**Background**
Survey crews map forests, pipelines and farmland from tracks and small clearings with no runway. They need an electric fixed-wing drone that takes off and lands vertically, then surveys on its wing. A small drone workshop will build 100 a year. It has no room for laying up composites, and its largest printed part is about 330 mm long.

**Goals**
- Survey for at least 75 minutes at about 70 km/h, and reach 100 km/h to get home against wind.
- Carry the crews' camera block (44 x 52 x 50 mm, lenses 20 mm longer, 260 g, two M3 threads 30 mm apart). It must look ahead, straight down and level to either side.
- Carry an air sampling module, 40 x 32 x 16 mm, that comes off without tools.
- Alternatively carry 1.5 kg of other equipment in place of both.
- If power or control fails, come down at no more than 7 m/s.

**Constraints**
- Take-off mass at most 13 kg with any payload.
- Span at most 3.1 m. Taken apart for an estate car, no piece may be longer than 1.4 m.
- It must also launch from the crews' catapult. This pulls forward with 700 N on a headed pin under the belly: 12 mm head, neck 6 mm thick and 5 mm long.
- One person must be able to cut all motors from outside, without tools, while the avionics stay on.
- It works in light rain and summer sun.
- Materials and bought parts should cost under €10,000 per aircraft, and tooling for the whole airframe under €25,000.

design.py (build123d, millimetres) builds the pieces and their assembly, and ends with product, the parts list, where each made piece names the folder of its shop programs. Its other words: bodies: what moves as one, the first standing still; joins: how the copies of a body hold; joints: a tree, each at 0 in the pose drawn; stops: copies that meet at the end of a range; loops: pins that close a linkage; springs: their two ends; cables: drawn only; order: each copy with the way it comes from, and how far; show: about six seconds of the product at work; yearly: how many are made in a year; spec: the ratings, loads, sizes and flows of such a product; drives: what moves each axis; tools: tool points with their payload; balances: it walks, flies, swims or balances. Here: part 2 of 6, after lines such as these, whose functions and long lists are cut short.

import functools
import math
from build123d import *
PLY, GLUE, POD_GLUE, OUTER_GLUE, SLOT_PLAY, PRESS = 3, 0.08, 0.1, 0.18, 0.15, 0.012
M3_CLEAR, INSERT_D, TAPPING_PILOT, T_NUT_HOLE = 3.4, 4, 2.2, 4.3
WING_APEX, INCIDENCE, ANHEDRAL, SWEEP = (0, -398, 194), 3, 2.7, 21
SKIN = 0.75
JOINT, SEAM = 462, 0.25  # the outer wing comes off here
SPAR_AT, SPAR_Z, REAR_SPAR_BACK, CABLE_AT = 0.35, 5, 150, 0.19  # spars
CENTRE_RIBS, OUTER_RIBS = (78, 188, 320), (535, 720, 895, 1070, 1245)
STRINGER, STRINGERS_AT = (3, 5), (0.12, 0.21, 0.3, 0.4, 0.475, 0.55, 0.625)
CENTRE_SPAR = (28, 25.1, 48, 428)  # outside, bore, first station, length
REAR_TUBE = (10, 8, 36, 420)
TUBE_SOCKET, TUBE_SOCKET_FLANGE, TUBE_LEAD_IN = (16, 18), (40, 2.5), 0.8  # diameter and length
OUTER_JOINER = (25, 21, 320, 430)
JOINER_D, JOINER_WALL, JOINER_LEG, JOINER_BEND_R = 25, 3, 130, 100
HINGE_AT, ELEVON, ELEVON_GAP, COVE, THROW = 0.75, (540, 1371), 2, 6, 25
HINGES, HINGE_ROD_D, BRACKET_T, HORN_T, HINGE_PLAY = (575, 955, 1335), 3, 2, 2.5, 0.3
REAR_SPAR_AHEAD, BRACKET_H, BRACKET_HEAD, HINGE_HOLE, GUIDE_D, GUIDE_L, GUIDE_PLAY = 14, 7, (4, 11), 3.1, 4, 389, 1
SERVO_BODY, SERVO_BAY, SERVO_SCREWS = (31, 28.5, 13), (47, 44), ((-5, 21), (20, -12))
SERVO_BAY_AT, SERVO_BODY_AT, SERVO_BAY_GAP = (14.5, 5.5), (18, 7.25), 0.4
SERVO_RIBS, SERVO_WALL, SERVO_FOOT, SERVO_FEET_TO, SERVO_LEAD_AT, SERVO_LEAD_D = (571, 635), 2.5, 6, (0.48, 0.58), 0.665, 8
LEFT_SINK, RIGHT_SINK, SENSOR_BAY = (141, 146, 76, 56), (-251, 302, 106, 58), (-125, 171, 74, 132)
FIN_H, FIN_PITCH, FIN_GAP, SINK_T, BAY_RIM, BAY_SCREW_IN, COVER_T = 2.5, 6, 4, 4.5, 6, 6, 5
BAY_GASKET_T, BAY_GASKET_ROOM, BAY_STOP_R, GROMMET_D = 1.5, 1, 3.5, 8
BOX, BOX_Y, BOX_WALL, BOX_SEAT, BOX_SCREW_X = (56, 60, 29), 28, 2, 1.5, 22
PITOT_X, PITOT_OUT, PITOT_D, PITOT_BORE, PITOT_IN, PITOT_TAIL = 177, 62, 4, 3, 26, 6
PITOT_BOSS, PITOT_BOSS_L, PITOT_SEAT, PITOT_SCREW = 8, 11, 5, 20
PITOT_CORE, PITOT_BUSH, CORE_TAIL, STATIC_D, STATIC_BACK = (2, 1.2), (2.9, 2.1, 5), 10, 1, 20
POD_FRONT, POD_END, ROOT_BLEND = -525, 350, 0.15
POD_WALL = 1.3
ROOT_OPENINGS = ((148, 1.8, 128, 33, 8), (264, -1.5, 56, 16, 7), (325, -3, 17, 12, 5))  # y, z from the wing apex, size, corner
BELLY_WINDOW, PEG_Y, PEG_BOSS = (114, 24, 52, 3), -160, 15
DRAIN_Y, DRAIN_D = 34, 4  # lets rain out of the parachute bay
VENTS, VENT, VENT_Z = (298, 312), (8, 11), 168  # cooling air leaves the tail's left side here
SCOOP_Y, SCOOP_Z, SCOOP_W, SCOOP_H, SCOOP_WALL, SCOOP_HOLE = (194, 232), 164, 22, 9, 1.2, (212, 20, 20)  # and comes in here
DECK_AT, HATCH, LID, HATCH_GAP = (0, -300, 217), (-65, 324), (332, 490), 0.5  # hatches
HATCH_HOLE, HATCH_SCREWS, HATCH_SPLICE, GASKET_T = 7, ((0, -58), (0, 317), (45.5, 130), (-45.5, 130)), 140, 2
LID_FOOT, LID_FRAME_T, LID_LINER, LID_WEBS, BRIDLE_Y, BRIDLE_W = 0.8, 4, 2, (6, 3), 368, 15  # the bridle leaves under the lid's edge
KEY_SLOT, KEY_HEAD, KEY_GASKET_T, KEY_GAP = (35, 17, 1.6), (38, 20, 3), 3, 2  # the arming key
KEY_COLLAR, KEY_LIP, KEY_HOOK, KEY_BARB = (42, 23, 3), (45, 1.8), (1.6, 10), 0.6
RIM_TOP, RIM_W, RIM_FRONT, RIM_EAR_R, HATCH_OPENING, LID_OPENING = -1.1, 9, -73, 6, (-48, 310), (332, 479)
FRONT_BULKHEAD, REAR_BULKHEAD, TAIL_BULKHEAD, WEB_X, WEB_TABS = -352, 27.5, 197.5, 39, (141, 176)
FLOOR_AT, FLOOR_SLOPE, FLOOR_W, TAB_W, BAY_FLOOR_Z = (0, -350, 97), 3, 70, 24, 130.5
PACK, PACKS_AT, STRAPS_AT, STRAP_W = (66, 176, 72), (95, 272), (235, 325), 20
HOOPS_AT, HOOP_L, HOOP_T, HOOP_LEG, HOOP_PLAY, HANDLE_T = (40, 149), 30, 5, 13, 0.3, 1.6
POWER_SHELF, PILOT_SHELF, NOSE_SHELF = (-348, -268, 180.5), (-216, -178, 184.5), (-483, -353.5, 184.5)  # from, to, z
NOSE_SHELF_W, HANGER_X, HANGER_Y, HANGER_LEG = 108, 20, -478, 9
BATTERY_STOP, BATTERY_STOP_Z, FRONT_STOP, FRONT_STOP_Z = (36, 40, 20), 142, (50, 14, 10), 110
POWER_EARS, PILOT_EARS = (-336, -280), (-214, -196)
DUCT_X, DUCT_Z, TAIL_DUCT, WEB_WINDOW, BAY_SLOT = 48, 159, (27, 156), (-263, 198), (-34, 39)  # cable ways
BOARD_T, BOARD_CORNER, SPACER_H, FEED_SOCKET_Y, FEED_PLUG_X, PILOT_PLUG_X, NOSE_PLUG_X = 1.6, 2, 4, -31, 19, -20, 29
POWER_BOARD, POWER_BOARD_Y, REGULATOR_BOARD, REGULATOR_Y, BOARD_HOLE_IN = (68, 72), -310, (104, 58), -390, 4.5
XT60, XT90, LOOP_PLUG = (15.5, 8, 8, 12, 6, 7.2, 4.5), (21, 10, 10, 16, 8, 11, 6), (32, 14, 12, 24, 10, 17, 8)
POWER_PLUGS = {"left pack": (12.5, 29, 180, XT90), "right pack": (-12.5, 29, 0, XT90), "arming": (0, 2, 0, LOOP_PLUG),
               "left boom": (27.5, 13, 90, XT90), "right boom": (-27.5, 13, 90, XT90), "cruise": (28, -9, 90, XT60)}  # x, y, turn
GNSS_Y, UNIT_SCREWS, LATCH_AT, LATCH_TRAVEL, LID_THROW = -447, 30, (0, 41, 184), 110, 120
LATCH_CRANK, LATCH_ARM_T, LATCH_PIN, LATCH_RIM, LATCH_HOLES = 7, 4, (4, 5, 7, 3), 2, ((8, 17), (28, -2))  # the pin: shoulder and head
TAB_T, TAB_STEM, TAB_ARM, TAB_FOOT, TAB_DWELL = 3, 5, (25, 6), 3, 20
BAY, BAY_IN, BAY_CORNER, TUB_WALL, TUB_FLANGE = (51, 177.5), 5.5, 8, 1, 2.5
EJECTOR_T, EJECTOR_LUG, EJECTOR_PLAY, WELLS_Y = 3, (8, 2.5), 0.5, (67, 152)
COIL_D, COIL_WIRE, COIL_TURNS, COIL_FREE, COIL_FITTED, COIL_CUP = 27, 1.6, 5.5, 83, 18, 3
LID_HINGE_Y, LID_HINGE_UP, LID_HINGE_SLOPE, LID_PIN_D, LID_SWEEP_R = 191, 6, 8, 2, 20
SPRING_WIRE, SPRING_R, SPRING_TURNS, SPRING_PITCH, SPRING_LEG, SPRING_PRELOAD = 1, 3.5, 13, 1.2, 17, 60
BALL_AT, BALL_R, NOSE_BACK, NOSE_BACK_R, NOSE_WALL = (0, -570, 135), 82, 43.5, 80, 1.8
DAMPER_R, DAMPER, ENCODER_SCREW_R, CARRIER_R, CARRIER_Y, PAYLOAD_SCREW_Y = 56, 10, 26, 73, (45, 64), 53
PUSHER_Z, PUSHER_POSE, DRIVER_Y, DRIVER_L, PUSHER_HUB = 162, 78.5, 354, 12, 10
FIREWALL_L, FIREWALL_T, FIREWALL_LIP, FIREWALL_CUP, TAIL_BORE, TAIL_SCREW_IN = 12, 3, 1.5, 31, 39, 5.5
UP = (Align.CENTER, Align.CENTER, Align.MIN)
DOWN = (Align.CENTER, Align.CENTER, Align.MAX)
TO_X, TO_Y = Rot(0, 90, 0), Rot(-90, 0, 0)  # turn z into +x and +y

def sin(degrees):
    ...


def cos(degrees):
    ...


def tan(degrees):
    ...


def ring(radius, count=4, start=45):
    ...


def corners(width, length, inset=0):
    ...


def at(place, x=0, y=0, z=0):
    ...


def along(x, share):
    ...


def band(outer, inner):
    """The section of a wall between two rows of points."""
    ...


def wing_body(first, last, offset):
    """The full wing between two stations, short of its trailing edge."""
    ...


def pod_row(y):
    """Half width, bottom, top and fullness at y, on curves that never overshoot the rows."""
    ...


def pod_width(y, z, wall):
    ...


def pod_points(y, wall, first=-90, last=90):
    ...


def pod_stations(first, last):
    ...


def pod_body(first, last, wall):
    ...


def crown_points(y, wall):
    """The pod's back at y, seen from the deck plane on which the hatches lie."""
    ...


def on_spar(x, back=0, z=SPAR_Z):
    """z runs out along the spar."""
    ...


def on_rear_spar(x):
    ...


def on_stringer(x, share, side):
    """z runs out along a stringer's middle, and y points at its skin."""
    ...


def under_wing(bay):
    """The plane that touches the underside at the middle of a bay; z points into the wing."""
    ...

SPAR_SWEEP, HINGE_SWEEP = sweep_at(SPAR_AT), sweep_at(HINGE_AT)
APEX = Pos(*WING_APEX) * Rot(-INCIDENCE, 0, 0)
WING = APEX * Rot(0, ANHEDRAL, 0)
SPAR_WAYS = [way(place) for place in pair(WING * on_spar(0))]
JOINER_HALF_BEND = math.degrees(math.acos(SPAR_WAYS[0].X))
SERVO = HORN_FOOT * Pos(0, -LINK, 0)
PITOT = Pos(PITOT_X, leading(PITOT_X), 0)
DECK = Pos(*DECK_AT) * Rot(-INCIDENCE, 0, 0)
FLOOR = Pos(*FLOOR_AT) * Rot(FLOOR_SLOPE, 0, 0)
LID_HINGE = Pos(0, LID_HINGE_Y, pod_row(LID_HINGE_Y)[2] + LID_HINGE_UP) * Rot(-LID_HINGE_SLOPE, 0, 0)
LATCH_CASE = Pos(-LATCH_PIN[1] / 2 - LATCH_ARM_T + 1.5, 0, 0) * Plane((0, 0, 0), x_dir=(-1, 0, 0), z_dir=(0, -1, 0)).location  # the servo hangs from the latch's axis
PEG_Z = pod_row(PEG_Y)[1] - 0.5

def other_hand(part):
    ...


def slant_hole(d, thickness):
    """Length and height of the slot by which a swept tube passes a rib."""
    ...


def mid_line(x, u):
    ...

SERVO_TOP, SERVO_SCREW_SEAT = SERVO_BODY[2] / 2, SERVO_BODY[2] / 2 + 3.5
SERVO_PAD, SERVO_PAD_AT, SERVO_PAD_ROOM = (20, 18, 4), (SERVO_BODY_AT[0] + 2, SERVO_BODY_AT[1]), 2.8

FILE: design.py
def servo_frame_plan():
    """In the wing's plan: the servo's bed between two cross walls, and two ribs from the outer joiner's middle to the elevon's spar.
    Their ends are thickened into feet: inward in front, and outward behind, where the hinge bracket stands."""
    (width, length), back = SERVO_BAY, (REAR_SPAR_AHEAD + PLY + GLUE) / cos(HINGE_SWEEP)
    length += 2 * SERVO_BAY_GAP + SERVO_WALL
    joiner, spar = (lambda x: along(x, SPAR_AT)), (lambda x: along(x, HINGE_AT) - back)
    front, rear = (functools.partial(along, share=share) for share in SERVO_FEET_TO)

    def strip(stations, first, last):
        return [(x, edge(x)) for edge, order in ((first, 1), (last, -1)) for x in sorted(stations)[::order]]

    with BuildSketch() as plan:
        with Locations(SERVO * Pos(*SERVO_BAY_AT)):
            Rectangle(width, length)
            with Locations((0, length / 2), (0, -length / 2)):
                Rectangle(2 * width, SERVO_WALL)
        Polygon(*strip(SERVO_RIBS, joiner, spar), align=None, mode=Mode.INTERSECT)
        for x, inward in zip(SERVO_RIBS, (1, -1)):
            inside = x + inward * SERVO_WALL
            Polygon(*strip((x, inside), joiner, spar), align=None)
            Polygon(*strip((x, x + inward * SERVO_FOOT), joiner, front), align=None)
            Polygon(*strip((inside, inside - inward * SERVO_FOOT), rear, spar), align=None)
    return plan.sketch


@functools.cache
def make_left_servo_frame():
    """Saddled on the outer joiner, butted on the elevon's spar beside the first hinge, and glued to both skins."""
    wing = SERVO.inverse()
    with BuildPart() as frame:
        extrude(wing * servo_frame_plan(), 25, both=True)
        add(wing * wing_body(JOINT, OUTER_RIBS[1], -GLUE), mode=Mode.INTERSECT)
        with Locations(wing * on_spar(OUTER_RIBS[0])):
            Cylinder(OUTER_JOINER[0] / 2 + GLUE, 150, align=UP, mode=Mode.SUBTRACT)
        with Locations([wing * on_stringer(OUTER_RIBS[0], share, side) * Pos(0, 1 - SLOT_PLAY, 0) for share in STRINGERS_AT[3::3] for side in (1, -1)]):
            Box(STRINGER[0] + 2 * SLOT_PLAY, STRINGER[1] + 2, 150, align=UP, mode=Mode.SUBTRACT)
        with Locations(wing * Pos(SERVO_RIBS[0], *mid_line(SERVO_RIBS[0], SERVO_LEAD_AT)) * TO_X):
            Cylinder(SERVO_LEAD_D / 2, 2 * SERVO_FOOT, mode=Mode.SUBTRACT)
        with Locations((*SERVO_BAY_AT, SERVO_TOP)):  # room for the cover
            Box(SERVO_BAY[0] + 2 * SERVO_BAY_GAP, SERVO_BAY[1] + 2 * SERVO_BAY_GAP, 20, align=UP, mode=Mode.SUBTRACT)
        with Locations((*SERVO_BODY_AT, -SERVO_TOP)):
            Box(SERVO_BODY[0] + 0.3, SERVO_BODY[1] + 0.3, 20, align=UP, mode=Mode.SUBTRACT)
        with Locations((-1, 0, -SERVO_TOP)):
            Box(9, 20, 20, align=UP, mode=Mode.SUBTRACT)
        with Locations((SERVO_BODY_AT[0], 25, -3)):  # way for the lead
            Box(6, 14, 20, align=UP, mode=Mode.SUBTRACT)
        with Locations([(x, y, SERVO_TOP) for x, y in SERVO_SCREWS]):
            Cylinder(TAPPING_PILOT / 2, 8, align=DOWN, mode=Mode.SUBTRACT)
    return frame.part


@functools.cache
def make_left_servo_cover():
    """Lies flush in the top skin; its foam pad presses the servo into the frame."""
    with BuildPart() as cover:
        with BuildSketch(Plane.XY.offset(SERVO_TOP)):
            with Locations(SERVO_BAY_AT):
                RectangleRounded(*SERVO_BAY, 2)
            RectangleRounded(4.5, 25, 2, mode=Mode.SUBTRACT)
        extrude(amount=20)
        add(SERVO.inverse() * wing_body(JOINT, OUTER_RIBS[1], SKIN), mode=Mode.INTERSECT)
        with Locations((*SERVO_PAD_AT, SERVO_TOP)):
            Box(SERVO_BODY[0] - 6, SERVO_BODY[1] - 6, SERVO_PAD_ROOM, align=UP, mode=Mode.SUBTRACT)
        with Locations([(x, y, SERVO_SCREW_SEAT) for x, y in SERVO_SCREWS]):
            Cylinder(1.6, 10, align=DOWN, mode=Mode.SUBTRACT)
            Cylinder(3, 15, align=UP, mode=Mode.SUBTRACT)
    return cover.part


def foam_pad(width, length, thickness):
    with BuildPart() as pad:
        with BuildSketch():
            RectangleRounded(width, length, 2)
        extrude(amount=thickness)
    return pad.part


def make_servo_pad():
    return foam_pad(*SERVO_PAD)


def make_right_servo_frame():
    return other_hand(make_left_servo_frame())


def make_right_servo_cover():
    return other_hand(make_left_servo_cover())


# ---------------------------------------------------------------- fittings under the wing


def in_bay(bay, shape):
    """A shape of the left wing, brought to the bay's side and into its frame."""
    return under_wing(bay).inverse() * (shape if bay[0] > 0 else shape.mirror(Plane.YZ))


def bay_screws(bay):
    return corners(*bay[2:], BAY_SCREW_IN)


def bay_ledge(bay, grow, corner, stop_r=0):
    """The band round a bay on which its gasket lies, with holes for the stops that set the squeeze."""
    width, length = bay[2:]
    with BuildSketch() as ledge:
        RectangleRounded(width + 2 * grow, length + 2 * grow, corner)
        Rectangle(width - 6, length - 24, mode=Mode.SUBTRACT)
        Rectangle(width - 24, length - 6, mode=Mode.SUBTRACT)
        if stop_r:
            with Locations(bay_screws(bay)):
                Circle(stop_r, mode=Mode.SUBTRACT)
    return ledge.sketch


def bay_gasket(bay):
    with BuildPart() as gasket:
        extrude(bay_ledge(bay, 0.2, 4.2, BAY_STOP_R + 0.1), BAY_GASKET_T)
    return gasket.part


def make_left_sink_gasket():
    return bay_gasket(LEFT_SINK)


def make_right_sink_gasket():
    return bay_gasket(RIGHT_SINK)


def make_sensor_gasket():
    return bay_gasket(SENSOR_BAY)


def bay_frame(bay, seat, hole, room=0):
    """Glued inside the bottom skin."""
    width, length = bay[2:]
    spar = on_spar(0) * Solid.make_cylinder(CENTRE_SPAR[0] / 2 + 0.3, JOINT)
    with BuildPart() as frame:
        with BuildSketch():
            RectangleRounded(width + 2 * BAY_RIM, length + 2 * BAY_RIM, 8)
            RectangleRounded(width + 1, length + 1, 4.5, mode=Mode.SUBTRACT)
        extrude(amount=seat + room)
        extrude(Pos(0, 0, seat + room) * bay_ledge(bay, BAY_RIM, 8), 2)
        with Locations([(x, y, seat) for x, y in bay_screws(bay)]):
            Cylinder(max(BAY_STOP_R, hole), 8, align=UP)
            Cylinder(hole / 2, 8, align=UP, mode=Mode.SUBTRACT)
        add(in_bay(bay, wing_body(60, JOINT, -GLUE)), mode=Mode.INTERSECT)
        add(in_bay(bay, spar), mode=Mode.SUBTRACT)
    return frame.part


def make_left_sink_frame():
    return bay_frame(LEFT_SINK, SINK_T, TAPPING_PILOT, BAY_GASKET_ROOM)


def make_right_sink_frame():
    return bay_frame(RIGHT_SINK, SINK_T, TAPPING_PILOT, BAY_GASKET_ROOM)


def make_sensor_frame():
    """A tongue on its inboard side reaches over the bay and holds the sensor's socket."""
    (x, y, z), (width, depth, _), inboard = SENSOR_JOINT, SENSOR_PLUG, SENSOR_BAY[2] / 2 + BAY_RIM - 1
    with BuildPart() as frame:
        add(bay_frame(SENSOR_BAY, COVER_T, INSERT_D))
        with Locations((inboard, y, z)):
            Box(inboard - x + width / 2 + 2, depth + 4, 6, align=(Align.MAX, Align.CENTER, Align.MIN))
        with Locations((inboard, y, COVER_T + 1)):
            Box(6, depth + 4, z - COVER_T, align=(Align.MAX, Align.CENTER, Align.MIN))
        with Locations((x, y, z)):
            Box(width + 2 * GLUE, depth + 2 * GLUE, 20, mode=Mode.SUBTRACT)
    return frame.part


def fin_gaps(bay):
    count = int((bay[2] - 26) // FIN_PITCH) + 1
    return [FIN_PITCH * (k - (count - 1) / 2) for k in range(count)]


def heat_sink(bay):
    """A ribbed plate, flush in the underside, with a radio on its back."""
    with BuildPart() as sink:
        with BuildSketch():
            RectangleRounded(*bay[2:], 4)
        extrude(amount=SINK_T)
        with Locations([(x, 0, 0) for x in fin_gaps(bay)]):
            Box(FIN_GAP, bay[3], FIN_H, align=UP, mode=Mode.SUBTRACT)
        with Locations(bay_screws(bay)):
            Cylinder(3, FIN_H, align=UP, mode=Mode.SUBTRACT)
            Cylinder(1.6, SINK_T, align=UP, mode=Mode.SUBTRACT)
    return sink.part


def make_left_heat_sink():
    return heat_sink(LEFT_SINK)


def make_right_heat_sink():
    return heat_sink(RIGHT_SINK)


def box_plan(grow):
    """The sensor box from below: nearly square in front and round behind."""
    with BuildSketch() as plan:
        with Locations((0, BOX_Y)):
            Rectangle(BOX[0] + 2 * grow, BOX[1] + 2 * grow)
        fillet(plan.vertices().group_by(Axis.Y)[-1], 22 + grow)
        fillet(plan.vertices().group_by(Axis.Y)[0], 6 + grow)
    return plan.sketch


BOX_SCREWS = [(i * BOX_SCREW_X, BOX_Y - 23) for i in (1, -1)] + [(0, BOX_Y + 24)]
THUMB_SEAT, SENSOR_LEAD = 2, (12, BOX_Y + 14)
SENSOR_PLUG, SENSOR_SOCKET_L = (11, 7, 6), 9
SENSOR_JOINT = (12, BOX_Y + 16, COVER_T + SENSOR_PLUG[2])  # where plug and socket meet


def make_sensor_cover():
    with BuildPart() as cover:
        with BuildSketch(Plane.XY.offset(COVER_T)):
            RectangleRounded(*SENSOR_BAY[2:], 4)
        extrude(amount=-8)
        add(in_bay(SENSOR_BAY, wing_body(60, JOINT, SKIN)), mode=Mode.INTERSECT)
        extrude(Pos(0, 0, BOX_SEAT) * box_plan(0.3), -5, mode=Mode.SUBTRACT)
        extrude(Pos(0, 0, COVER_T) * bay_ledge(SENSOR_BAY, 1, 4, BAY_STOP_R), -BAY_GASKET_ROOM, mode=Mode.SUBTRACT)
        with Locations([(x, y, THUMB_SEAT) for x, y in bay_screws(SENSOR_BAY)]):
            Cylinder(3.3, 6, align=DOWN, mode=Mode.SUBTRACT)
            Cylinder(M3_CLEAR / 2, 12, mode=Mode.SUBTRACT)
        with Locations([(x, y, COVER_T - 2) for x, y in BOX_SCREWS]):
            Cylinder(3, 4, align=UP, mode=Mode.SUBTRACT)
            Cylinder(1.6, 12, mode=Mode.SUBTRACT)
        with Locations((*SENSOR_LEAD, 0)):
            Cylinder(GROMMET_D / 2, 20, mode=Mode.SUBTRACT)
    return cover.part


def make_sensor_box():
    with BuildPart() as box:
        extrude(box_plan(0), -BOX[2])
        fillet(box.edges().group_by(Axis.Z)[0], 3)
        extrude(box_plan(-BOX_WALL), BOX_WALL - BOX[2], mode=Mode.SUBTRACT)
        with Locations(BOX_SCREWS):
            Cylinder(4.5, BOX[2] - BOX_WALL, align=DOWN)
            Cylinder(TAPPING_PILOT / 2, 10, align=DOWN, mode=Mode.SUBTRACT)
        with Locations([(x, BOX_Y, -BOX[2]) for x in (-8, 0, 8)]):  # air reaches the sensor here
            Box(1.5, 16, 2 * BOX_WALL + 1, mode=Mode.SUBTRACT)
    return box.part


def make_pitot_block():
    """Holds the probe and plugs the leading edge behind its opening."""
    with BuildPart() as block:
        with Locations((0, PITOT_IN, 0)):
            Box(18, PITOT_IN + 6, 40, align=(Align.CENTER, Align.MAX, Align.CENTER))
        add(PITOT.inverse() * wing_body(60, JOINT, -GLUE), mode=Mode.INTERSECT)
        with Locations(TO_Y):
            Cylinder(PITOT_D / 2 + 0.1, 2 * PITOT_IN + 2, mode=Mode.SUBTRACT)
            Cylinder(PITOT_BOSS / 2 + 0.4, 2 * PITOT_SEAT, mode=Mode.SUBTRACT)
        with Locations((0, PITOT_SCREW, 0)):
            Cylinder(M3_CLEAR / 2, 20, align=DOWN, mode=Mode.SUBTRACT)
        with Locations((0, PITOT_SCREW, -PITOT_D)):
            Cylinder(INSERT_D / 2, 20, align=DOWN, mode=Mode.SUBTRACT)
    return block.part


def make_pitot_probe():
    """The outer tube, with four holes for the static pressure; z points forward, and the tail plugs into the hoses' sleeve."""
    with BuildPart() as probe:
        with Locations((0, 0, PITOT_OUT)):
            Cylinder(PITOT_D / 2, PITOT_OUT + PITOT_IN + PITOT_TAIL, align=DOWN)
        Hole(PITOT_BORE / 2)
        with Locations([Pos(0, 0, PITOT_OUT - STATIC_BACK) * turn for turn in (TO_X, TO_Y)]):
            Cylinder(STATIC_D / 2, 2 * PITOT_D, mode=Mode.SUBTRACT)
    return probe.part


CORE_L = PITOT_OUT + PITOT_IN + PITOT_TAIL + CORE_TAIL


def make_pitot_core():
    """The inner tube, which carries the total pressure."""
    return tube(*PITOT_CORE, CORE_L)


def make_pitot_bush():
    """Shuts the room between both tubes at the tip."""
    return tube(*PITOT_BUSH)


def make_pitot_collar():
    """Stops the probe on its block."""
    with BuildPart() as collar:
        Cylinder(PITOT_BOSS / 2, PITOT_BOSS_L, align=UP)
        chamfer(collar.edges().group_by(Axis.Z)[-1], 1)
        Hole(PITOT_D / 2 + 0.05)
    return collar.part


# ---------------------------------------------------------------- pod

PAYLOAD_SCREW = (BALL_AT[1] + PAYLOAD_SCREW_Y, BALL_AT[2])
TAIL_SCREW = (POD_END - TAIL_SCREW_IN, PUSHER_Z)


def side_openings(hand):
    """Seen from the side, as (y, z): ways for spars and cables inside the wing root, the payload's and the tail's screw;
    on the left (hand 1) the cooling air's ways."""
    with BuildSketch() as openings:
        for y, z, length, height, corner in ROOT_OPENINGS:
            centre = at(APEX, 0, y, z)
            with Locations((centre.Y, centre.Z)):
                RectangleRounded(length, height, corner, rotation=-INCIDENCE)
        with Locations(PAYLOAD_SCREW, TAIL_SCREW):
            Circle(3.5)
        if hand > 0:
            with Locations([(y, VENT_Z) for y in VENTS]):
                RectangleRounded(*VENT, 2.5)
            with Locations((SCOOP_HOLE[0], SCOOP_Z)):
                RectangleRounded(*SCOOP_HOLE[1:], 3)
    return openings.sketch


def belly_openings():
    with BuildSketch() as openings:
        with Locations((0, BELLY_WINDOW[0])):
            RectangleRounded(*BELLY_WINDOW[1:])
        with Locations((0, PEG_Y)):
            Circle(PEG_BOSS / 2 + 0.5)
        with Locations((0, DRAIN_Y)):
            Circle(DRAIN_D / 2)
    return openings.sketch


def shell_points(y, wall):
    """Each half stops a glue line short of the middle."""
    return [Vector(max(p.X, GLUE), p.Y, p.Z) for p in pod_points(y, wall)]


def pod_shell(hand):
    with BuildPart() as shell:
        add(Solid.make_loft([band(shell_points(y, 0), shell_points(y, POD_WALL)) for y in pod_stations(POD_FRONT, POD_END)]))
        with BuildSketch(Plane(DECK)):
            for first, last in (HATCH, LID):
                with Locations((0, (first + last) / 2)):
                    Rectangle(160, last - first + 2 * HATCH_GAP)
        extrude(amount=50, mode=Mode.SUBTRACT)
        extrude(Plane.YZ * side_openings(hand), 100, mode=Mode.SUBTRACT)
        extrude(belly_openings(), BAY_FLOOR_Z, mode=Mode.SUBTRACT)
    return shell.part


def make_left_pod_shell():
    return pod_shell(1)


def make_right_pod_shell():
    return other_hand(pod_shell(-1))


def scoop_hood(grow):
    (mouth, end), out = SCOOP_Y, pod_row(SCOOP_Y[0])[0] + SCOOP_H + grow
    tail = (pod_row(end)[0] - 5 + grow, end + grow)
    with BuildPart() as hood:
        with BuildSketch(Plane.XY.offset(SCOOP_Z)):
            with BuildLine():
                TangentArc((out, mouth), tail, tangent=(-0.15, 1))
                Polyline(tail, (15, tail[1]), (15, mouth), (out, mouth))
            make_face()
        extrude(amount=SCOOP_W / 2 + grow, both=True)
        fillet(hood.edges().filter_by(GeomType.CIRCLE), 3 + grow)
    return hood.part


def make_air_scoop():
    """Rams air over the cruise controller and through the motor."""
    mouth, end = SCOOP_Y
    with BuildPart() as scoop:
        with Locations((0, mouth, SCOOP_Z)):
            Box(60, end - mouth, SCOOP_W + 10, align=(Align.MIN, Align.MIN, Align.CENTER))
        add(pod_body(mouth - 20, end + 20, -OUTER_GLUE - 1), mode=Mode.INTERSECT)  # the flange
        add(scoop_hood(SCOOP_WALL))
        add(scoop_hood(0), mode=Mode.SUBTRACT)
        add(pod_body(mouth - 20, end + 20, -OUTER_GLUE), mode=Mode.SUBTRACT)
    return scoop.part


HATCH_FOOT = 0.3
KEY_Y = POWER_BOARD_Y + POWER_PLUGS["arming"][1]
KEY_SEAT = Pos(0, KEY_Y, pod_row(KEY_Y)[2])
KEY_FOOT = POWER_SHELF[2] + PLY / 2 + SPACER_H + BOARD_T + sum(LOOP_PLUG[2:4]) - KEY_SEAT.position.Z


def crown_stations(ends):
    return pod_stations(DECK_AT[1] + ends[0] - 15, DECK_AT[1] + ends[1] + 15)


def crown_cover(ends, foot, openings=None):
    """A length of the pod's back above the deck plane."""
    with BuildPart() as cover:
        add(Solid.make_loft([band(crown_points(y, 0), crown_points(y, POD_WALL)) for y in crown_stations(ends)]))
        with Locations((0, sum(ends) / 2, foot)):
            Box(160, ends[1] - ends[0], 50, align=UP, mode=Mode.INTERSECT)
        if openings:
            extrude(openings, 40, both=True, mode=Mode.SUBTRACT)
    return cover.part


def hatch_openings():
    with BuildSketch() as openings:
        with Locations(*HATCH_SCREWS):
            Circle(HATCH_HOLE / 2)
        with Locations((0, (DECK.inverse() * KEY_SEAT).position.Y)):
            RectangleRounded(*KEY_SLOT)
    return openings.sketch


def make_main_hatch():
    return crown_cover(HATCH, HATCH_FOOT, hatch_openings())


def make_key_collar():
    """Glued on the hatch: a flat seat for the key's gasket, and a lip at each end for its hooks."""
    with BuildPart() as collar:
        with BuildSketch(Plane.XY.offset(KEY_COLLAR[2])):
            RectangleRounded(*KEY_COLLAR[:2], 3)
        extrude(amount=-8)
        with Locations((0, 0, KEY_COLLAR[2])):
            Box(KEY_LIP[0], KEY_HOOK[1] + 4, KEY_LIP[1], align=DOWN)
        Box(LOOP_PLUG[0] + 1, LOOP_PLUG[1] + 1, 20, mode=Mode.SUBTRACT)
        add(KEY_SEAT.inverse() * pod_body(KEY_Y - 30, KEY_Y + 30, -OUTER_GLUE), mode=Mode.SUBTRACT)
    return collar.part


def make_arming_key():
    """Bonded on the loop plug. Its hooks lock under the collar."""
    head, catch = KEY_COLLAR[2] + KEY_GAP, KEY_COLLAR[2] - KEY_LIP[1]
    inside, barb, ridge = KEY_LIP[0] / 2 + 0.3, KEY_LIP[0] / 2 - KEY_BARB, head + 6.5
    with BuildPart() as key:
        with BuildSketch(Plane.XY.offset(KEY_FOOT)):
            RectangleRounded(*LOOP_PLUG[:2], 1)
        extrude(amount=head - KEY_FOOT)
        with BuildSketch(Plane.XY.offset(head)):
            RectangleRounded(*KEY_HEAD)
        extrude(amount=2)
        with BuildSketch(Plane.XZ):
            Polygon((0, head), (inside - 5, head), (inside - 5, ridge - KEY_HOOK[0]), (inside, ridge - KEY_HOOK[0]), (inside, catch), (barb, catch),
                    (barb, catch - 0.5), (inside, catch - 2.3), (inside + KEY_HOOK[0], catch - 2.3), (inside + KEY_HOOK[0], ridge + 7),
                    (inside, ridge + 7), (inside, ridge), (0, ridge), align=None)
            mirror(about=Plane.YZ)
        extrude(amount=KEY_HOOK[1] / 2, both=True)
    return key.part


def make_key_gasket():
    with BuildPart() as gasket:
        with BuildSketch():
            RectangleRounded(*KEY_HEAD)
            RectangleRounded(LOOP_PLUG[0] + 0.3, LOOP_PLUG[1] + 0.3, 1, mode=Mode.SUBTRACT)
        extrude(amount=KEY_GASKET_T)
    return gasket.part


def make_parachute_lid():
    return crown_cover(LID, LID_FOOT)


# ---------------------------------------------------------------- pod frame


def plan_outline(place, first, last, heights, inset=0):
    """The room inside the pod for a plate that lies between two heights of a place."""
    ys = pod_stations(first, last)
    edge = [(min(pod_width(*tuple(at(place, 0, y, z))[1:], POD_WALL + POD_GLUE) for z in heights) - inset, y) for y in ys]
    other = [(-x, y) for x, y in edge]
    with BuildSketch() as outline:
        with BuildLine():
            Spline(*edge)
            Line(edge[-1], other[-1])
            Spline(*other)
            Line(other[0], edge[0])
        make_face()
    return outline.sketch


RIM_Z = (RIM_TOP - PLY, RIM_TOP)
HATCH_FRAME_Z = (HATCH_FOOT, HATCH_FOOT + PLY)
LATCH_IN_DECK = at(DECK.inverse(), *LATCH_AT)


def under_rim(y):
    return DECK_AT[2] - (y - DECK_AT[1]) * tan(INCIDENCE) + RIM_Z[0] / cos(INCIDENCE)


def hatch_opening():
    """The way into the battery bay, with an ear each side for the middle screws."""
    with BuildSketch() as opening:
        add(plan_outline(DECK, *HATCH_OPENING, RIM_Z, RIM_W))
        with Locations(*HATCH_SCREWS):
            Circle(RIM_EAR_R, mode=Mode.SUBTRACT)
    return opening.sketch


def make_deck_rim():
    with BuildPart() as rim:
        with BuildSketch():
            add(plan_outline(DECK, RIM_FRONT, LID[1] + 10, RIM_Z))
            add(hatch_opening(), mode=Mode.SUBTRACT)
            add(plan_outline(DECK, *LID_OPENING, RIM_Z, BAY_IN - 0.2), mode=Mode.SUBTRACT)
            with Locations(*HATCH_SCREWS):
                Circle(T_NUT_HOLE / 2, mode=Mode.SUBTRACT)
        extrude(amount=PLY)
    return rim.part


def under_deck_skin(first, last, lining=0):
    """The room inside the pod between two stations of the deck, in the deck's frame."""
    return DECK.inverse() * pod_body(DECK_AT[1] + first - 15, DECK_AT[1] + last + 15, POD_WALL + POD_GLUE + lining)

def hatch_ring(ends, inset):
    with BuildSketch() as outline:
        add(plan_outline(DECK, *ends, [HATCH_FOOT], inset))
        add(hatch_opening(), mode=Mode.SUBTRACT)
    return outline.sketch


@functools.cache
def hatch_frame():
    """Closes both ends of the hatch and wells its screws. Its feet stand on the rim and set the gasket's squeeze."""
    with BuildPart() as frame:
        extrude(Pos(0, 0, HATCH_FOOT) * hatch_ring(HATCH, 1.2), 40, dir=(0, 0, 1))
        with BuildSketch(Plane.XY.offset(HATCH_FRAME_Z[1])):
            with Locations((0, sum(HATCH) / 2)):
                Rectangle(160, HATCH[1] - HATCH[0] - 2 * PLY)
            with Locations(*HATCH_SCREWS):
                Circle(RIM_EAR_R - 0.8, mode=Mode.SUBTRACT)
        extrude(amount=40, mode=Mode.SUBTRACT)
        add(under_deck_skin(*HATCH), mode=Mode.INTERSECT)
        with Locations([(x, y, RIM_TOP) for x, y in HATCH_SCREWS]):
            Cylinder(HATCH_HOLE / 2, HATCH_FOOT - RIM_TOP, align=UP)
        with Locations([(x, y, HATCH_FRAME_Z[1]) for x, y in HATCH_SCREWS]):
            Cylinder(HATCH_HOLE / 2, 40, align=UP, mode=Mode.SUBTRACT)
            Cylinder(M3_CLEAR / 2, 10, align=DOWN, mode=Mode.SUBTRACT)
    return frame.part


def hatch_frame_half(align):
    """The frame is longer than the printer's room, so it is spliced."""
    with BuildPart() as half:
        add(hatch_frame())
        with Locations((0, HATCH_SPLICE, 0)):
            Box(160, 600, 80, align=(Align.CENTER, align, Align.CENTER), mode=Mode.INTERSECT)
    return half.part


def make_front_hatch_frame():
    return hatch_frame_half(Align.MAX)


def make_rear_hatch_frame():
    return hatch_frame_half(Align.MIN)


def make_hatch_gasket():
    with BuildPart() as gasket:
        with BuildSketch():
            add(hatch_ring((HATCH[0] + 0.5, HATCH[1] - 0.5), 1.3))
            with Locations(*HATCH_SCREWS):
                Circle(HATCH_HOLE / 2 + 0.1, mode=Mode.SUBTRACT)
        extrude(amount=GASKET_T)
    return gasket.part


def make_rim_dam():
    """Closes the pod's back above the rim, ahead of the hatch's gap."""
    ends = (RIM_FRONT, HATCH[0] - HATCH_GAP - 1)
    with BuildPart() as dam:
        with Locations((0, sum(ends) / 2, RIM_TOP)):
            Box(160, ends[1] - ends[0], 20, align=UP)
        add(under_deck_skin(*ends), mode=Mode.INTERSECT)
    return dam.part


def make_lid_frame():
    """It rests on the rim and lines the lid, against the bag's push. Two webs close its arch: the front one takes the tab's pull,
    the rear one the hinge's. The bridle lies in notches that are open below, so the lid lifts off it."""
    ends, front = (LID[0] + 0.5, LID[1] - 2), LATCH_IN_DECK.Y - LID_WEBS[0] / 2
    with BuildPart() as room:
        extrude(Pos(0, 0, -1) * plan_outline(DECK, front + LID_WEBS[0], ends[1] - LID_WEBS[1], RIM_Z, BAY_IN), 40, dir=(0, 0, 1))
        add(Pos(0, 0, -RIM_TOP) * under_deck_skin(*LID, LID_LINER), mode=Mode.INTERSECT)
    with BuildPart() as frame:
        with Locations((0, sum(ends) / 2, LID_FOOT - RIM_TOP)):
            Box(160, ends[1] - ends[0], 40, align=UP)
        add(Pos(0, 0, -RIM_TOP) * under_deck_skin(*LID), mode=Mode.INTERSECT)
        with Locations((0, front, LID_FRAME_T)):
            Box(160, 20, 40, align=(Align.CENTER, Align.MAX, Align.MIN), mode=Mode.SUBTRACT)
        extrude(plan_outline(DECK, *ends, [LID_FOOT], 0.5), LID_FOOT - RIM_TOP + 0.2, dir=(0, 0, 1))
        add(room.part, mode=Mode.SUBTRACT)
        with Locations((0, LATCH_IN_DECK.Y, LATCH_IN_DECK.Z - RIM_TOP + TAB_ARM[0])):
            Box(TAB_T + 2 * SLOT_PLAY, LID_WEBS[0], TAB_ARM[1] + 2 * SLOT_PLAY, align=UP, mode=Mode.SUBTRACT)
        with Locations((0, BRIDLE_Y, 0)):
            Box(160, BRIDLE_W + 3, LID_FOOT - RIM_TOP + 0.3, align=UP, mode=Mode.SUBTRACT)
    return frame.part


def make_lid_tab():
    """A C: its arm lies in the lid's web, and its toe under the latch pin. The toe's back is round about the latch's axis,
    so the springs can't turn the pin off it; ahead of that a ramp lets the pin draw the lid down."""
    toe, inside = LATCH_CRANK - LATCH_PIN[0] / 2, LID_WEBS[0] / 2 + GLUE
    outside, top, dwell = inside + TAB_STEM, sum(TAB_ARM), (-toe * sin(TAB_DWELL), toe * cos(TAB_DWELL))
    with BuildPart() as tab:
        with BuildSketch(Plane.YZ) as outline:
            with BuildLine():
                Polyline((-inside, 0), (-inside, -TAB_FOOT), (outside, -TAB_FOOT), (outside, top), (-inside, top), (-inside, TAB_ARM[0]),
                         (inside, TAB_ARM[0]), (inside, math.sqrt(toe**2 - inside**2)))
                ThreePointArc((inside, math.sqrt(toe**2 - inside**2)), (0, toe), dwell)
                TangentArc(dwell, (-inside, toe / 2), tangent=(-cos(TAB_DWELL), -sin(TAB_DWELL)))
                Line((-inside, toe / 2), (-inside, 0))
            make_face()
            fillet(outline.vertices().group_by(Axis.Y)[0], 2)
            fillet(outline.vertices().group_by(Axis.Y)[-1], 1)
        extrude(amount=TAB_T / 2, both=True)
    return tab.part


def bulkhead_outline(y):
    """The room inside the pod at y, as (x, z), up to the deck rim."""
    centre = Vector(0, 0, sum(pod_row(y)[1:3]) / 2)
    faces = [[Vector(p.X, 0, p.Z) for p in pod_points(y + i * PLY / 2, POD_WALL + POD_GLUE)] for i in (1, -1)]
    half = [min(both, key=lambda p: (p - centre).length) for both in zip(*faces)]
    with BuildSketch() as outline:
        with BuildLine():
            Spline(*[(-p.X, p.Z) for p in half[:0:-1]], *[(p.X, p.Z) for p in half[:-1]], periodic=True)
        make_face()
        with Locations((0, under_rim(y + PLY / 2))):
            Rectangle(200, 100, align=(Align.CENTER, Align.MIN), mode=Mode.SUBTRACT)
    return outline.sketch


def floor_height(y):
    """Of the middle of the battery floor."""
    return FLOOR_AT[2] + (y - FLOOR_AT[1]) * tan(FLOOR_SLOPE) - PLY / 2


def bay_bulkhead(y, plates, windows, screws=(), webs=True):
    """plates: heights of the tabs that it takes; windows: x, z, width and height; screws: x and z."""
    with BuildPart() as bulkhead:
        with BuildSketch(Plane.XZ):
            add(bulkhead_outline(y))
            with Locations([(0, z) for z in plates]):
                Rectangle(TAB_W + SLOT_PLAY, PLY + 2 * SLOT_PLAY, mode=Mode.SUBTRACT)
            if webs:
                with Locations([(i * WEB_X, sum(WEB_TABS) / 2) for i in (1, -1)]):
                    Rectangle(PLY + SLOT_PLAY, WEB_TABS[1] - WEB_TABS[0] + SLOT_PLAY, mode=Mode.SUBTRACT)
            for x, z, width, height in windows:
                with Locations((x, z)):
                    RectangleRounded(width, height, 4, mode=Mode.SUBTRACT)
            for place in screws:
                with Locations(place):
                    Circle(M3_CLEAR / 2, mode=Mode.SUBTRACT)
        extrude(amount=PLY / 2, both=True)
    return bulkhead.part


TRIGGER_AT, LATCH_SCREWS = (24, 160), [(p.X, p.Z) for p in (at(Pos(*LATCH_AT) * LATCH_CASE, *hole) for hole in LATCH_HOLES)]


def make_front_bulkhead():
    windows = [(0, 141, 44, 44), (20, 198, 30, 17), (-20, 198, 30, 17), (DUCT_X, DUCT_Z + 4, 11, 30), (-DUCT_X, DUCT_Z + 4, 11, 30)]
    return bay_bulkhead(FRONT_BULKHEAD, [floor_height(FRONT_BULKHEAD), NOSE_SHELF[2]], windows)


def make_rear_bulkhead():
    windows = [(i * DUCT_X, DUCT_Z, 10, 22) for i in (1, -1)]
    screws = LATCH_SCREWS + [(TRIGGER_AT[0], TRIGGER_AT[1] + i * UNIT_SCREWS / 2) for i in (1, -1)]
    return bay_bulkhead(REAR_BULKHEAD, [floor_height(REAR_BULKHEAD), BAY_FLOOR_Z], windows, screws)


def make_tail_bulkhead():
    return bay_bulkhead(TAIL_BULKHEAD, [BAY_FLOOR_Z], [(i * TAIL_DUCT[0], TAIL_DUCT[1], 10, 18) for i in (1, -1)], webs=False)


def web_crossing(place, x=WEB_X):
    """Where a tube of the left wing passes the side web, as (y, z)."""
    start = at(WING * place)
    point = start + SPAR_WAYS[0] * ((x - start.X) / SPAR_WAYS[0].X)
    return point.Y, point.Z


def make_side_web():
    """Hangs the battery bay from the spars, and screens the cable duct beside it."""
    first, last = FRONT_BULKHEAD + PLY / 2, REAR_BULKHEAD - PLY / 2
    with BuildPart() as web:
        with BuildSketch(Plane.YZ):
            Polygon((first, floor_height(first) + 14), (last, floor_height(last) + 14), (last, under_rim(last)), (first, under_rim(first)), align=None)
            with Locations(((first + last) / 2, sum(WEB_TABS) / 2)):
                Rectangle(last - first + 2 * PLY, WEB_TABS[1] - WEB_TABS[0])
            for ears, shelf in ((POWER_EARS, POWER_SHELF), (PILOT_EARS, PILOT_SHELF)):
                with Locations((sum(ears) / 2, shelf[2] - PLY / 2)):
                    Rectangle(ears[1] - ears[0] + SLOT_PLAY, 60, align=(Align.CENTER, Align.MIN), mode=Mode.SUBTRACT)
            for place, d in ((on_spar(0), JOINER_D), (on_rear_spar(0), REAR_TUBE[0])):
                with Locations(web_crossing(place)):
                    SlotOverall(slant_hole(d, PLY)[0] + 0.1, d + 0.3, mode=Mode.SUBTRACT)
            with Locations(WEB_WINDOW):
                SlotOverall(24, 13, mode=Mode.SUBTRACT)
            with Locations([(y, floor_height(y) + 42) for y in (-305, -205, -125, -25)]):
                SlotOverall(60, 30, rotation=FLOOR_SLOPE, mode=Mode.SUBTRACT)
        extrude(amount=PLY / 2, both=True)
    return web.part


WEB_FACE = WEB_X + PLY / 2
TUBE_SOCKET_PLACE = Plane((WEB_FACE, *web_crossing(on_rear_spar(0), WEB_FACE)), x_dir=Vector(1, 0, 0).cross(SPAR_WAYS[0]), z_dir=(1, 0, 0)).location


def make_tube_socket():
    """Spreads the rear tube's load over the side web, on whose face z = 0 lies."""
    (outside, depth), bore, slant = TUBE_SOCKET, REAR_TUBE[0] / 2 + GLUE, Rot(JOINER_HALF_BEND, 0, 0)
    with BuildPart() as socket:
        with Locations(slant):
            Cylinder(outside / 2, 2 * depth)
        split(bisect_by=Plane.XY)
        Cylinder(TUBE_SOCKET_FLANGE[0] / 2, TUBE_SOCKET_FLANGE[1], align=UP)
        with Locations(slant):
            Cylinder(bore, 2 * depth, mode=Mode.SUBTRACT)
        with Locations(slant * Pos(0, 0, depth)):
            Cone(bore, bore + TUBE_LEAD_IN, TUBE_LEAD_IN, align=DOWN, mode=Mode.SUBTRACT)
    return socket.part


PEG_ON_FLOOR = (PEG_Y - FLOOR_AT[1]) / cos(FLOOR_SLOPE)


def make_battery_floor():
    length = (REAR_BULKHEAD - FRONT_BULKHEAD - PLY) / cos(FLOOR_SLOPE) - 0.3
    with BuildPart() as floor:
        with BuildSketch():
            with Locations((0, length / 2 - 0.45)):
                Rectangle(FLOOR_W, length)
                Rectangle(TAB_W, length + 2 * PLY)
            with Locations([(i * FLOOR_W / 2, y) for y in STRAPS_AT for i in (1, -1)]):
                Rectangle(FLOOR_W - PACK[0], STRAP_W + 2, mode=Mode.SUBTRACT)
            with Locations((0, 120), (0, 280)):
                SlotOverall(56, 30, rotation=90, mode=Mode.SUBTRACT)
            with Locations((0, PEG_ON_FLOOR - PLY / 2 * tan(FLOOR_SLOPE))):
                SlotOverall(PEG_BOSS + 0.4, PEG_BOSS + SLOT_PLAY, rotation=90, mode=Mode.SUBTRACT)
        extrude(amount=-PLY)
    return floor.part


def make_pack_hoop():
    """Glued between the webs. The front pack slides under two of them, and the rear pack, strapped down, keeps it there."""
    width, top = PACK[0] + 2 * HOOP_PLAY, PACK[2] + HOOP_PLAY
    with BuildPart() as hoop:
        with Locations((0, 0, top - HOOP_LEG)):
            Box(2 * WEB_X - PLY - 2 * GLUE, HOOP_L, HOOP_LEG + HOOP_T, align=UP)
            Box(width, HOOP_L, HOOP_LEG, align=UP, mode=Mode.SUBTRACT)
        mouth = [edge for edge in hoop.edges().group_by(Axis.Y)[-1] if abs(edge.center().X) < width / 2 + 0.1 and edge.center().Z < top + 0.1]
        chamfer(mouth, 2.5)
        with Locations((0, 0, top)):  # way for the pack's handle
            Box(STRAP_W + 4, HOOP_L, HANDLE_T - 0.2, align=UP, mode=Mode.SUBTRACT)
    return hoop.part


def board_holes(size):
    return corners(*size, BOARD_HOLE_IN)


def make_power_shelf():
    with BuildPart() as shelf:
        with BuildSketch():
            with Locations((0, sum(POWER_SHELF[:2]) / 2)):
                Rectangle(2 * WEB_X - PLY - SLOT_PLAY, POWER_SHELF[1] - POWER_SHELF[0])
            with Locations((0, sum(POWER_EARS) / 2)):
                Rectangle(2 * WEB_X + PLY, POWER_EARS[1] - POWER_EARS[0])
            with Locations([(x, y + POWER_BOARD_Y) for x, y in board_holes(POWER_BOARD)]):
                Circle(T_NUT_HOLE / 2, mode=Mode.SUBTRACT)
        extrude(amount=PLY / 2, both=True)
    return shelf.part


def make_autopilot_shelf():
    """Its rear corners are open for the battery leads."""
    with BuildPart() as shelf:
        with BuildSketch():
            with Locations((0, sum(PILOT_SHELF[:2]) / 2)):
                Rectangle(42, PILOT_SHELF[1] - PILOT_SHELF[0])
            with Locations((0, sum(PILOT_EARS) / 2)):
                Rectangle(2 * WEB_X + PLY, PILOT_EARS[1] - PILOT_EARS[0])
        extrude(amount=PLY / 2, both=True)
    return shelf.part


GIMBAL_UNIT_Y = -394


def make_nose_shelf():
    """A tray: its tab sits dry in the bulkhead, and with two screws out it drops and leaves by the pod's mouth."""
    first, last, _ = NOSE_SHELF
    with BuildPart() as shelf:
        with BuildSketch():
            with Locations((0, (first + last) / 2)):
                RectangleRounded(NOSE_SHELF_W, last - first, 6)
            with Locations((HANGER_X, HANGER_Y), (-HANGER_X, HANGER_Y)):
                Circle(M3_CLEAR / 2, mode=Mode.SUBTRACT)
            with Locations((0, last)):
                Rectangle(TAB_W, 2 * PLY)
            with Locations([(x, y + REGULATOR_Y) for x, y in board_holes(REGULATOR_BOARD)]):
                Circle(T_NUT_HOLE / 2, mode=Mode.SUBTRACT)
            with Locations([(i * UNIT_SCREWS / 2, y) for i in (1, -1) for y in (GNSS_Y, GIMBAL_UNIT_Y)]):
                Circle(M3_CLEAR / 2, mode=Mode.SUBTRACT)
            with Locations((38, -442), (-38, -442)):
                SlotOverall(40, 16, rotation=90, mode=Mode.SUBTRACT)
        extrude(amount=PLY / 2, both=True)
    return shelf.part


HANGER_FEET = [Pos(i * HANGER_X, HANGER_Y, NOSE_SHELF[2] + PLY / 2) for i in (1, -1)]


def make_shelf_hanger():
    """An arch, glued under the pod's back, that carries the front of the nose shelf."""
    with BuildPart() as hanger:
        with Locations((0, HANGER_Y, HANGER_FEET[0].position.Z)):
            Box(2 * HANGER_X + HANGER_LEG, HANGER_LEG, 40, align=UP)
            Box(2 * HANGER_X - HANGER_LEG, HANGER_LEG, 23, align=UP, mode=Mode.SUBTRACT)
        add(pod_body(HANGER_Y - 30, HANGER_Y + 30, POD_WALL + POD_GLUE), mode=Mode.INTERSECT)
        with Locations(HANGER_FEET):
            Cylinder(INSERT_D / 2, 7, align=UP, mode=Mode.SUBTRACT)
    return hanger.part


def make_battery_stop():
    """Takes the packs' thrust at a catapult launch."""
    return foam_pad(*BATTERY_STOP)


def make_front_stop():
    """Takes their thrust when the parachute opens."""
    return foam_pad(*FRONT_STOP)


WELL_R, RANGEFINDER_SCREWS = COIL_D / 2 + 0.7, [(0, BELLY_WINDOW[0] + i * UNIT_SCREWS / 2) for i in (1, -1)]


def make_bay_floor():
    first, last = REAR_BULKHEAD + PLY / 2, TAIL_BULKHEAD - PLY / 2
    with BuildPart() as floor:
        with BuildSketch():
            add(plan_outline(Pos(0, 0, BAY_FLOOR_Z), first, last, (-PLY / 2, PLY / 2)))
            with Locations((0, (first + last) / 2)):
                Rectangle(TAB_W, last - first + 2 * PLY)
            with Locations(RANGEFINDER_SCREWS):
                Circle(M3_CLEAR / 2, mode=Mode.SUBTRACT)
            with Locations(BAY_SLOT):
                SlotOverall(24, 10, mode=Mode.SUBTRACT)
            with Locations([(0, y) for y in WELLS_Y]):
                Circle(WELL_R + TUB_WALL + SLOT_PLAY, mode=Mode.SUBTRACT)
        extrude(amount=PLY / 2, both=True)
    return floor.part


PEG_M, PEG_THREAD, PEG_RELIEF, PEG_D, PEG_L, PEG_NECK_END = 6, 12, (4.6, 2.4), 12, 9, 6.5
PEG_BLOCK, PEG_SOCKET_L = (50, 36), 16.5
BELLY_DOUBLER = (-205, -115, 70)  # from, to, width


def make_peg_block():
    """Props the battery floor on the belly and takes the catapult's pull."""
    with BuildPart() as block:
        with Locations(FLOOR * Pos(0, PEG_ON_FLOOR, -PLY)):
            Box(*PEG_BLOCK, 30, align=DOWN)
        add(pod_body(PEG_Y - 30, PEG_Y + 30, 2 * (POD_WALL + POD_GLUE)), mode=Mode.INTERSECT)  # it stands on the doubler
        with Locations((0, PEG_Y, PEG_Z)):
            Cylinder(PEG_BOSS / 2 + GLUE, 30, align=UP, mode=Mode.SUBTRACT)
    return block.part


def make_belly_doubler():
    """Of the pod's own sheet: it doubles the belly under the peg block, and straps the seam there."""
    first, last, width = BELLY_DOUBLER

    def row(y, wall):
        spread = math.degrees(math.asin(width / 2 / pod_row(y)[0]))
        return pod_points(y, wall, -90 - spread, -90 + spread)

    inside = POD_WALL + POD_GLUE
    with BuildPart() as doubler:
        add(Solid.make_loft([band(row(y, inside), row(y, inside + POD_WALL)) for y in pod_stations(first, last)]))
        with Locations((0, PEG_Y, PEG_Z)):
            Cylinder(PEG_BOSS / 2 + GLUE, 30, align=UP, mode=Mode.SUBTRACT)
    return doubler.part


def make_peg_socket():
    """Bonded through the block and the battery floor."""
    with BuildPart() as socket:
        Cylinder(PEG_BOSS / 2, PEG_SOCKET_L, align=UP)
        chamfer(socket.edges().group_by(Axis.Z)[-1], 0.5)
        Hole(PEG_M / 2)
    return socket.part


def make_launch_peg():
    r, thread, relief, run_out = PEG_D / 2, PEG_M / 2, PEG_RELIEF[0] / 2, PEG_RELIEF[1]
    with BuildPart() as peg:
        with BuildSketch(Plane.XZ):
            Polygon((0, PEG_THREAD), (0, -PEG_L), (r, -PEG_L), (r, -PEG_NECK_END), (r / 2, -PEG_NECK_END), (r / 2, -1.5), (r, -1.5), (r, 0),
                    (relief, 0), (relief, run_out), (thread, run_out), (thread, PEG_THREAD - 0.7), (thread - 0.7, PEG_THREAD), align=None)
        revolve(axis=Axis.Z)
    return peg.part


def make_belly_window():
    with BuildPart() as pane:
        with BuildSketch():
            RectangleRounded(BELLY_WINDOW[1] - 0.2, BELLY_WINDOW[2] - 0.4, BELLY_WINDOW[3])
        extrude(amount=2)
    return pane.part


def make_circuit_board(size, pins=()):
    with BuildPart() as board:
        with BuildSketch():
            RectangleRounded(*size, BOARD_CORNER)
            with Locations(board_holes(size)):
                Circle(1.6, mode=Mode.SUBTRACT)
            for x, y, d in pins:
                with Locations((x, y)):
                    Circle(d / 2, mode=Mode.SUBTRACT)
        extrude(amount=BOARD_T)
    return board.part


def make_power_board():
    pins = [(x + u, y + v, d) for x, y, turn, (*_, pitch, d) in POWER_PLUGS.values() for u, v in ring(pitch / 2, 2, turn)]
    return make_circuit_board(POWER_BOARD, pins)


def make_regulator_board():
    return make_circuit_board(REGULATOR_BOARD)


# ---------------------------------------------------------------- parachute ejector, latch and hinge
# Each spring gives 0.74 N/mm: together 96 N packed and 18 N at the end of the stroke. That is 3 J, of which lifting bag and plate
# takes 0.2, the lid 0.3 and the walls about 0.4. The bag leaves at 3.7 m/s and rises 0.7 m; all five motors are braked by then.

UNDER_RIM = Pos(0, 0, under_rim(0)) * Rot(-INCIDENCE, 0, 0)
TUB_Z = BAY_FLOOR_Z + PLY / 2
EJECTOR_Z = TUB_Z + TUB_WALL
EJECTOR_STROKE = under_rim(WELLS_Y[1] + EJECTOR_LUG[0] / 2) - EJECTOR_Z - EJECTOR_T
COILS = [Pos(0, y, EJECTOR_Z + COIL_CUP - COIL_FITTED) for y in WELLS_Y]
LATCH_SEAT = LATCH_AT[1] - REAR_BULKHEAD - PLY / 2  # from the latch's axis to the bulkhead


def bay_plan(grow):
    """The inside of the parachute's tub from above; it is flush with the rim's opening."""
    with BuildSketch() as plan:
        add(plan_outline(UNDER_RIM, BAY[0] - grow, BAY[1] + grow, [PLY], BAY_IN - grow))
        fillet(plan.vertices(), BAY_CORNER + grow)
    return plan.sketch


def make_parachute_tub():
    """Smooth walls for the bag, with slots for the ejector's lugs and a drained well for each spring."""
    with BuildPart() as tub:
        extrude(Pos(0, 0, TUB_Z) * bay_plan(TUB_WALL), 70, dir=(0, 0, 1))
        with BuildSketch(Plane(UNDER_RIM)):  # the flange that is glued under the rim
            add(plan_outline(UNDER_RIM, BAY[0] + BAY_CORNER, BAY[1] + TUB_FLANGE, [PLY], BAY_IN - TUB_FLANGE))
        extrude(amount=-1.5)
        split(bisect_by=Plane(UNDER_RIM), keep=Keep.BOTTOM)
        with Locations([coil * Pos(0, 0, -TUB_WALL) for coil in COILS]):
            Cylinder(WELL_R + TUB_WALL, COIL_FITTED - COIL_CUP + TUB_WALL, align=UP)
            Cylinder(4, TUB_WALL, align=UP, mode=Mode.SUBTRACT)
        with Locations(COILS):
            Cylinder(WELL_R, COIL_FITTED, align=UP, mode=Mode.SUBTRACT)
        extrude(Pos(0, 0, EJECTOR_Z) * bay_plan(0), 70, dir=(0, 0, 1), mode=Mode.SUBTRACT)
        with Locations([(0, y, EJECTOR_Z) for y in WELLS_Y]):
            Box(120, EJECTOR_LUG[0] + 2 * EJECTOR_PLAY, 70, align=UP, mode=Mode.SUBTRACT)
        with Locations([(x, y, TUB_Z) for x, y in RANGEFINDER_SCREWS]):
            Cylinder(3.5, TUB_WALL, align=UP, mode=Mode.SUBTRACT)
    return tub.part


def make_ejector_plate():
    """Throws the bag out; its lugs stop under the rim, and each spring sits in a cup, on a spigot."""
    with BuildPart() as plate:
        with BuildSketch():
            add(bay_plan(-EJECTOR_PLAY))
            for y in WELLS_Y:
                with Locations((0, y)):
                    Rectangle(2 * (pod_width(y, under_rim(y) + PLY, POD_WALL) - BAY_IN + EJECTOR_LUG[1]), EJECTOR_LUG[0])
            with Locations(RANGEFINDER_SCREWS):
                Circle(3.5, mode=Mode.SUBTRACT)
        extrude(amount=EJECTOR_T)
        with Locations([(0, y, COIL_CUP) for y in WELLS_Y]):
            Cylinder(WELL_R + TUB_WALL, EJECTOR_T, align=UP)
            Cylinder(COIL_D / 2 + 0.3, COIL_CUP, align=DOWN, mode=Mode.SUBTRACT)
            Cylinder(COIL_D / 2 - COIL_WIRE - 0.3, 5, align=DOWN)
            Cylinder(COIL_D / 2 - COIL_WIRE - 1.8, 5, align=DOWN, mode=Mode.SUBTRACT)
    return plate.part


def make_ejector_spring():
    return tube(COIL_D, COIL_D - 2 * COIL_WIRE, COIL_FITTED)


def make_latch_bracket():
    """In the servo's frame: a seat, glued on the bulkhead, with a ledge under the case. Two screws from the battery bay hold
    the servo; without them it comes up with the lid, which is how the bay is opened when the servo is dead."""
    width, length, thickness = SERVO_BODY
    with BuildPart() as bracket:
        with Locations((SERVO_BODY_AT[0], SERVO_BODY_AT[1] + LATCH_RIM / 2, LATCH_SEAT)):
            Box(width, length + LATCH_RIM, LATCH_SEAT - thickness / 2 + LATCH_RIM, align=DOWN)
        with Locations(SERVO_BODY_AT):
            Box(width, length + SLOT_PLAY, thickness, mode=Mode.SUBTRACT)
        with Locations(*LATCH_HOLES):
            Cylinder(M3_CLEAR / 2, LATCH_SEAT, align=UP, mode=Mode.SUBTRACT)
    return bracket.part


SPRING_L = SPRING_TURNS * SPRING_PITCH
KNUCKLE_R, KNUCKLE_W, LEAF_X = 3.5, 5, 12


def crown_under_hinge():
    return LID_HINGE.inverse() * pod_body(LID_HINGE_Y - 45, LID_HINGE_Y + 45, -POD_GLUE)


def make_hinge_base():
    """Glued on the pod behind the lid; its ramp stops the lid when it is open."""
    reach = lambda s: (KNUCKLE_R * sin(LID_THROW) - s * cos(LID_THROW), KNUCKLE_R * cos(LID_THROW) + s * sin(LID_THROW))
    with BuildPart() as base:
        with BuildSketch(Plane.YZ):
            Polygon(reach(4.5), reach(8.5), (17, reach(8.5)[1]), (28, -4.5), (28, -16), (reach(4.5)[0], -16), align=None)
        extrude(amount=LEAF_X + 1.5 * KNUCKLE_W + HINGE_PLAY, both=True)
        with Locations((0, 5, -3)):  # room for the leaf's bridge
            Box(2 * LEAF_X - KNUCKLE_W - 1, 12, 12, align=UP, mode=Mode.SUBTRACT)
        for i in (1, -1):
            with BuildSketch(Plane.YZ.offset(i * (LEAF_X + KNUCKLE_W + HINGE_PLAY))):
                Circle(KNUCKLE_R)
                Rectangle(8, 2 * KNUCKLE_R, align=(Align.MIN, Align.CENTER))
            extrude(amount=KNUCKLE_W / 2, both=True)
        add(crown_under_hinge(), mode=Mode.SUBTRACT)
        with Locations(TO_X):
            Cylinder(LID_PIN_D / 2 + 0.05, 60, mode=Mode.SUBTRACT)
        with Locations(Pos(-SPRING_L / 2, 0, SPRING_R) * TO_Y):
            Cylinder(SPRING_WIRE / 2 + 0.1, 30, align=UP, mode=Mode.SUBTRACT)
    return base.part
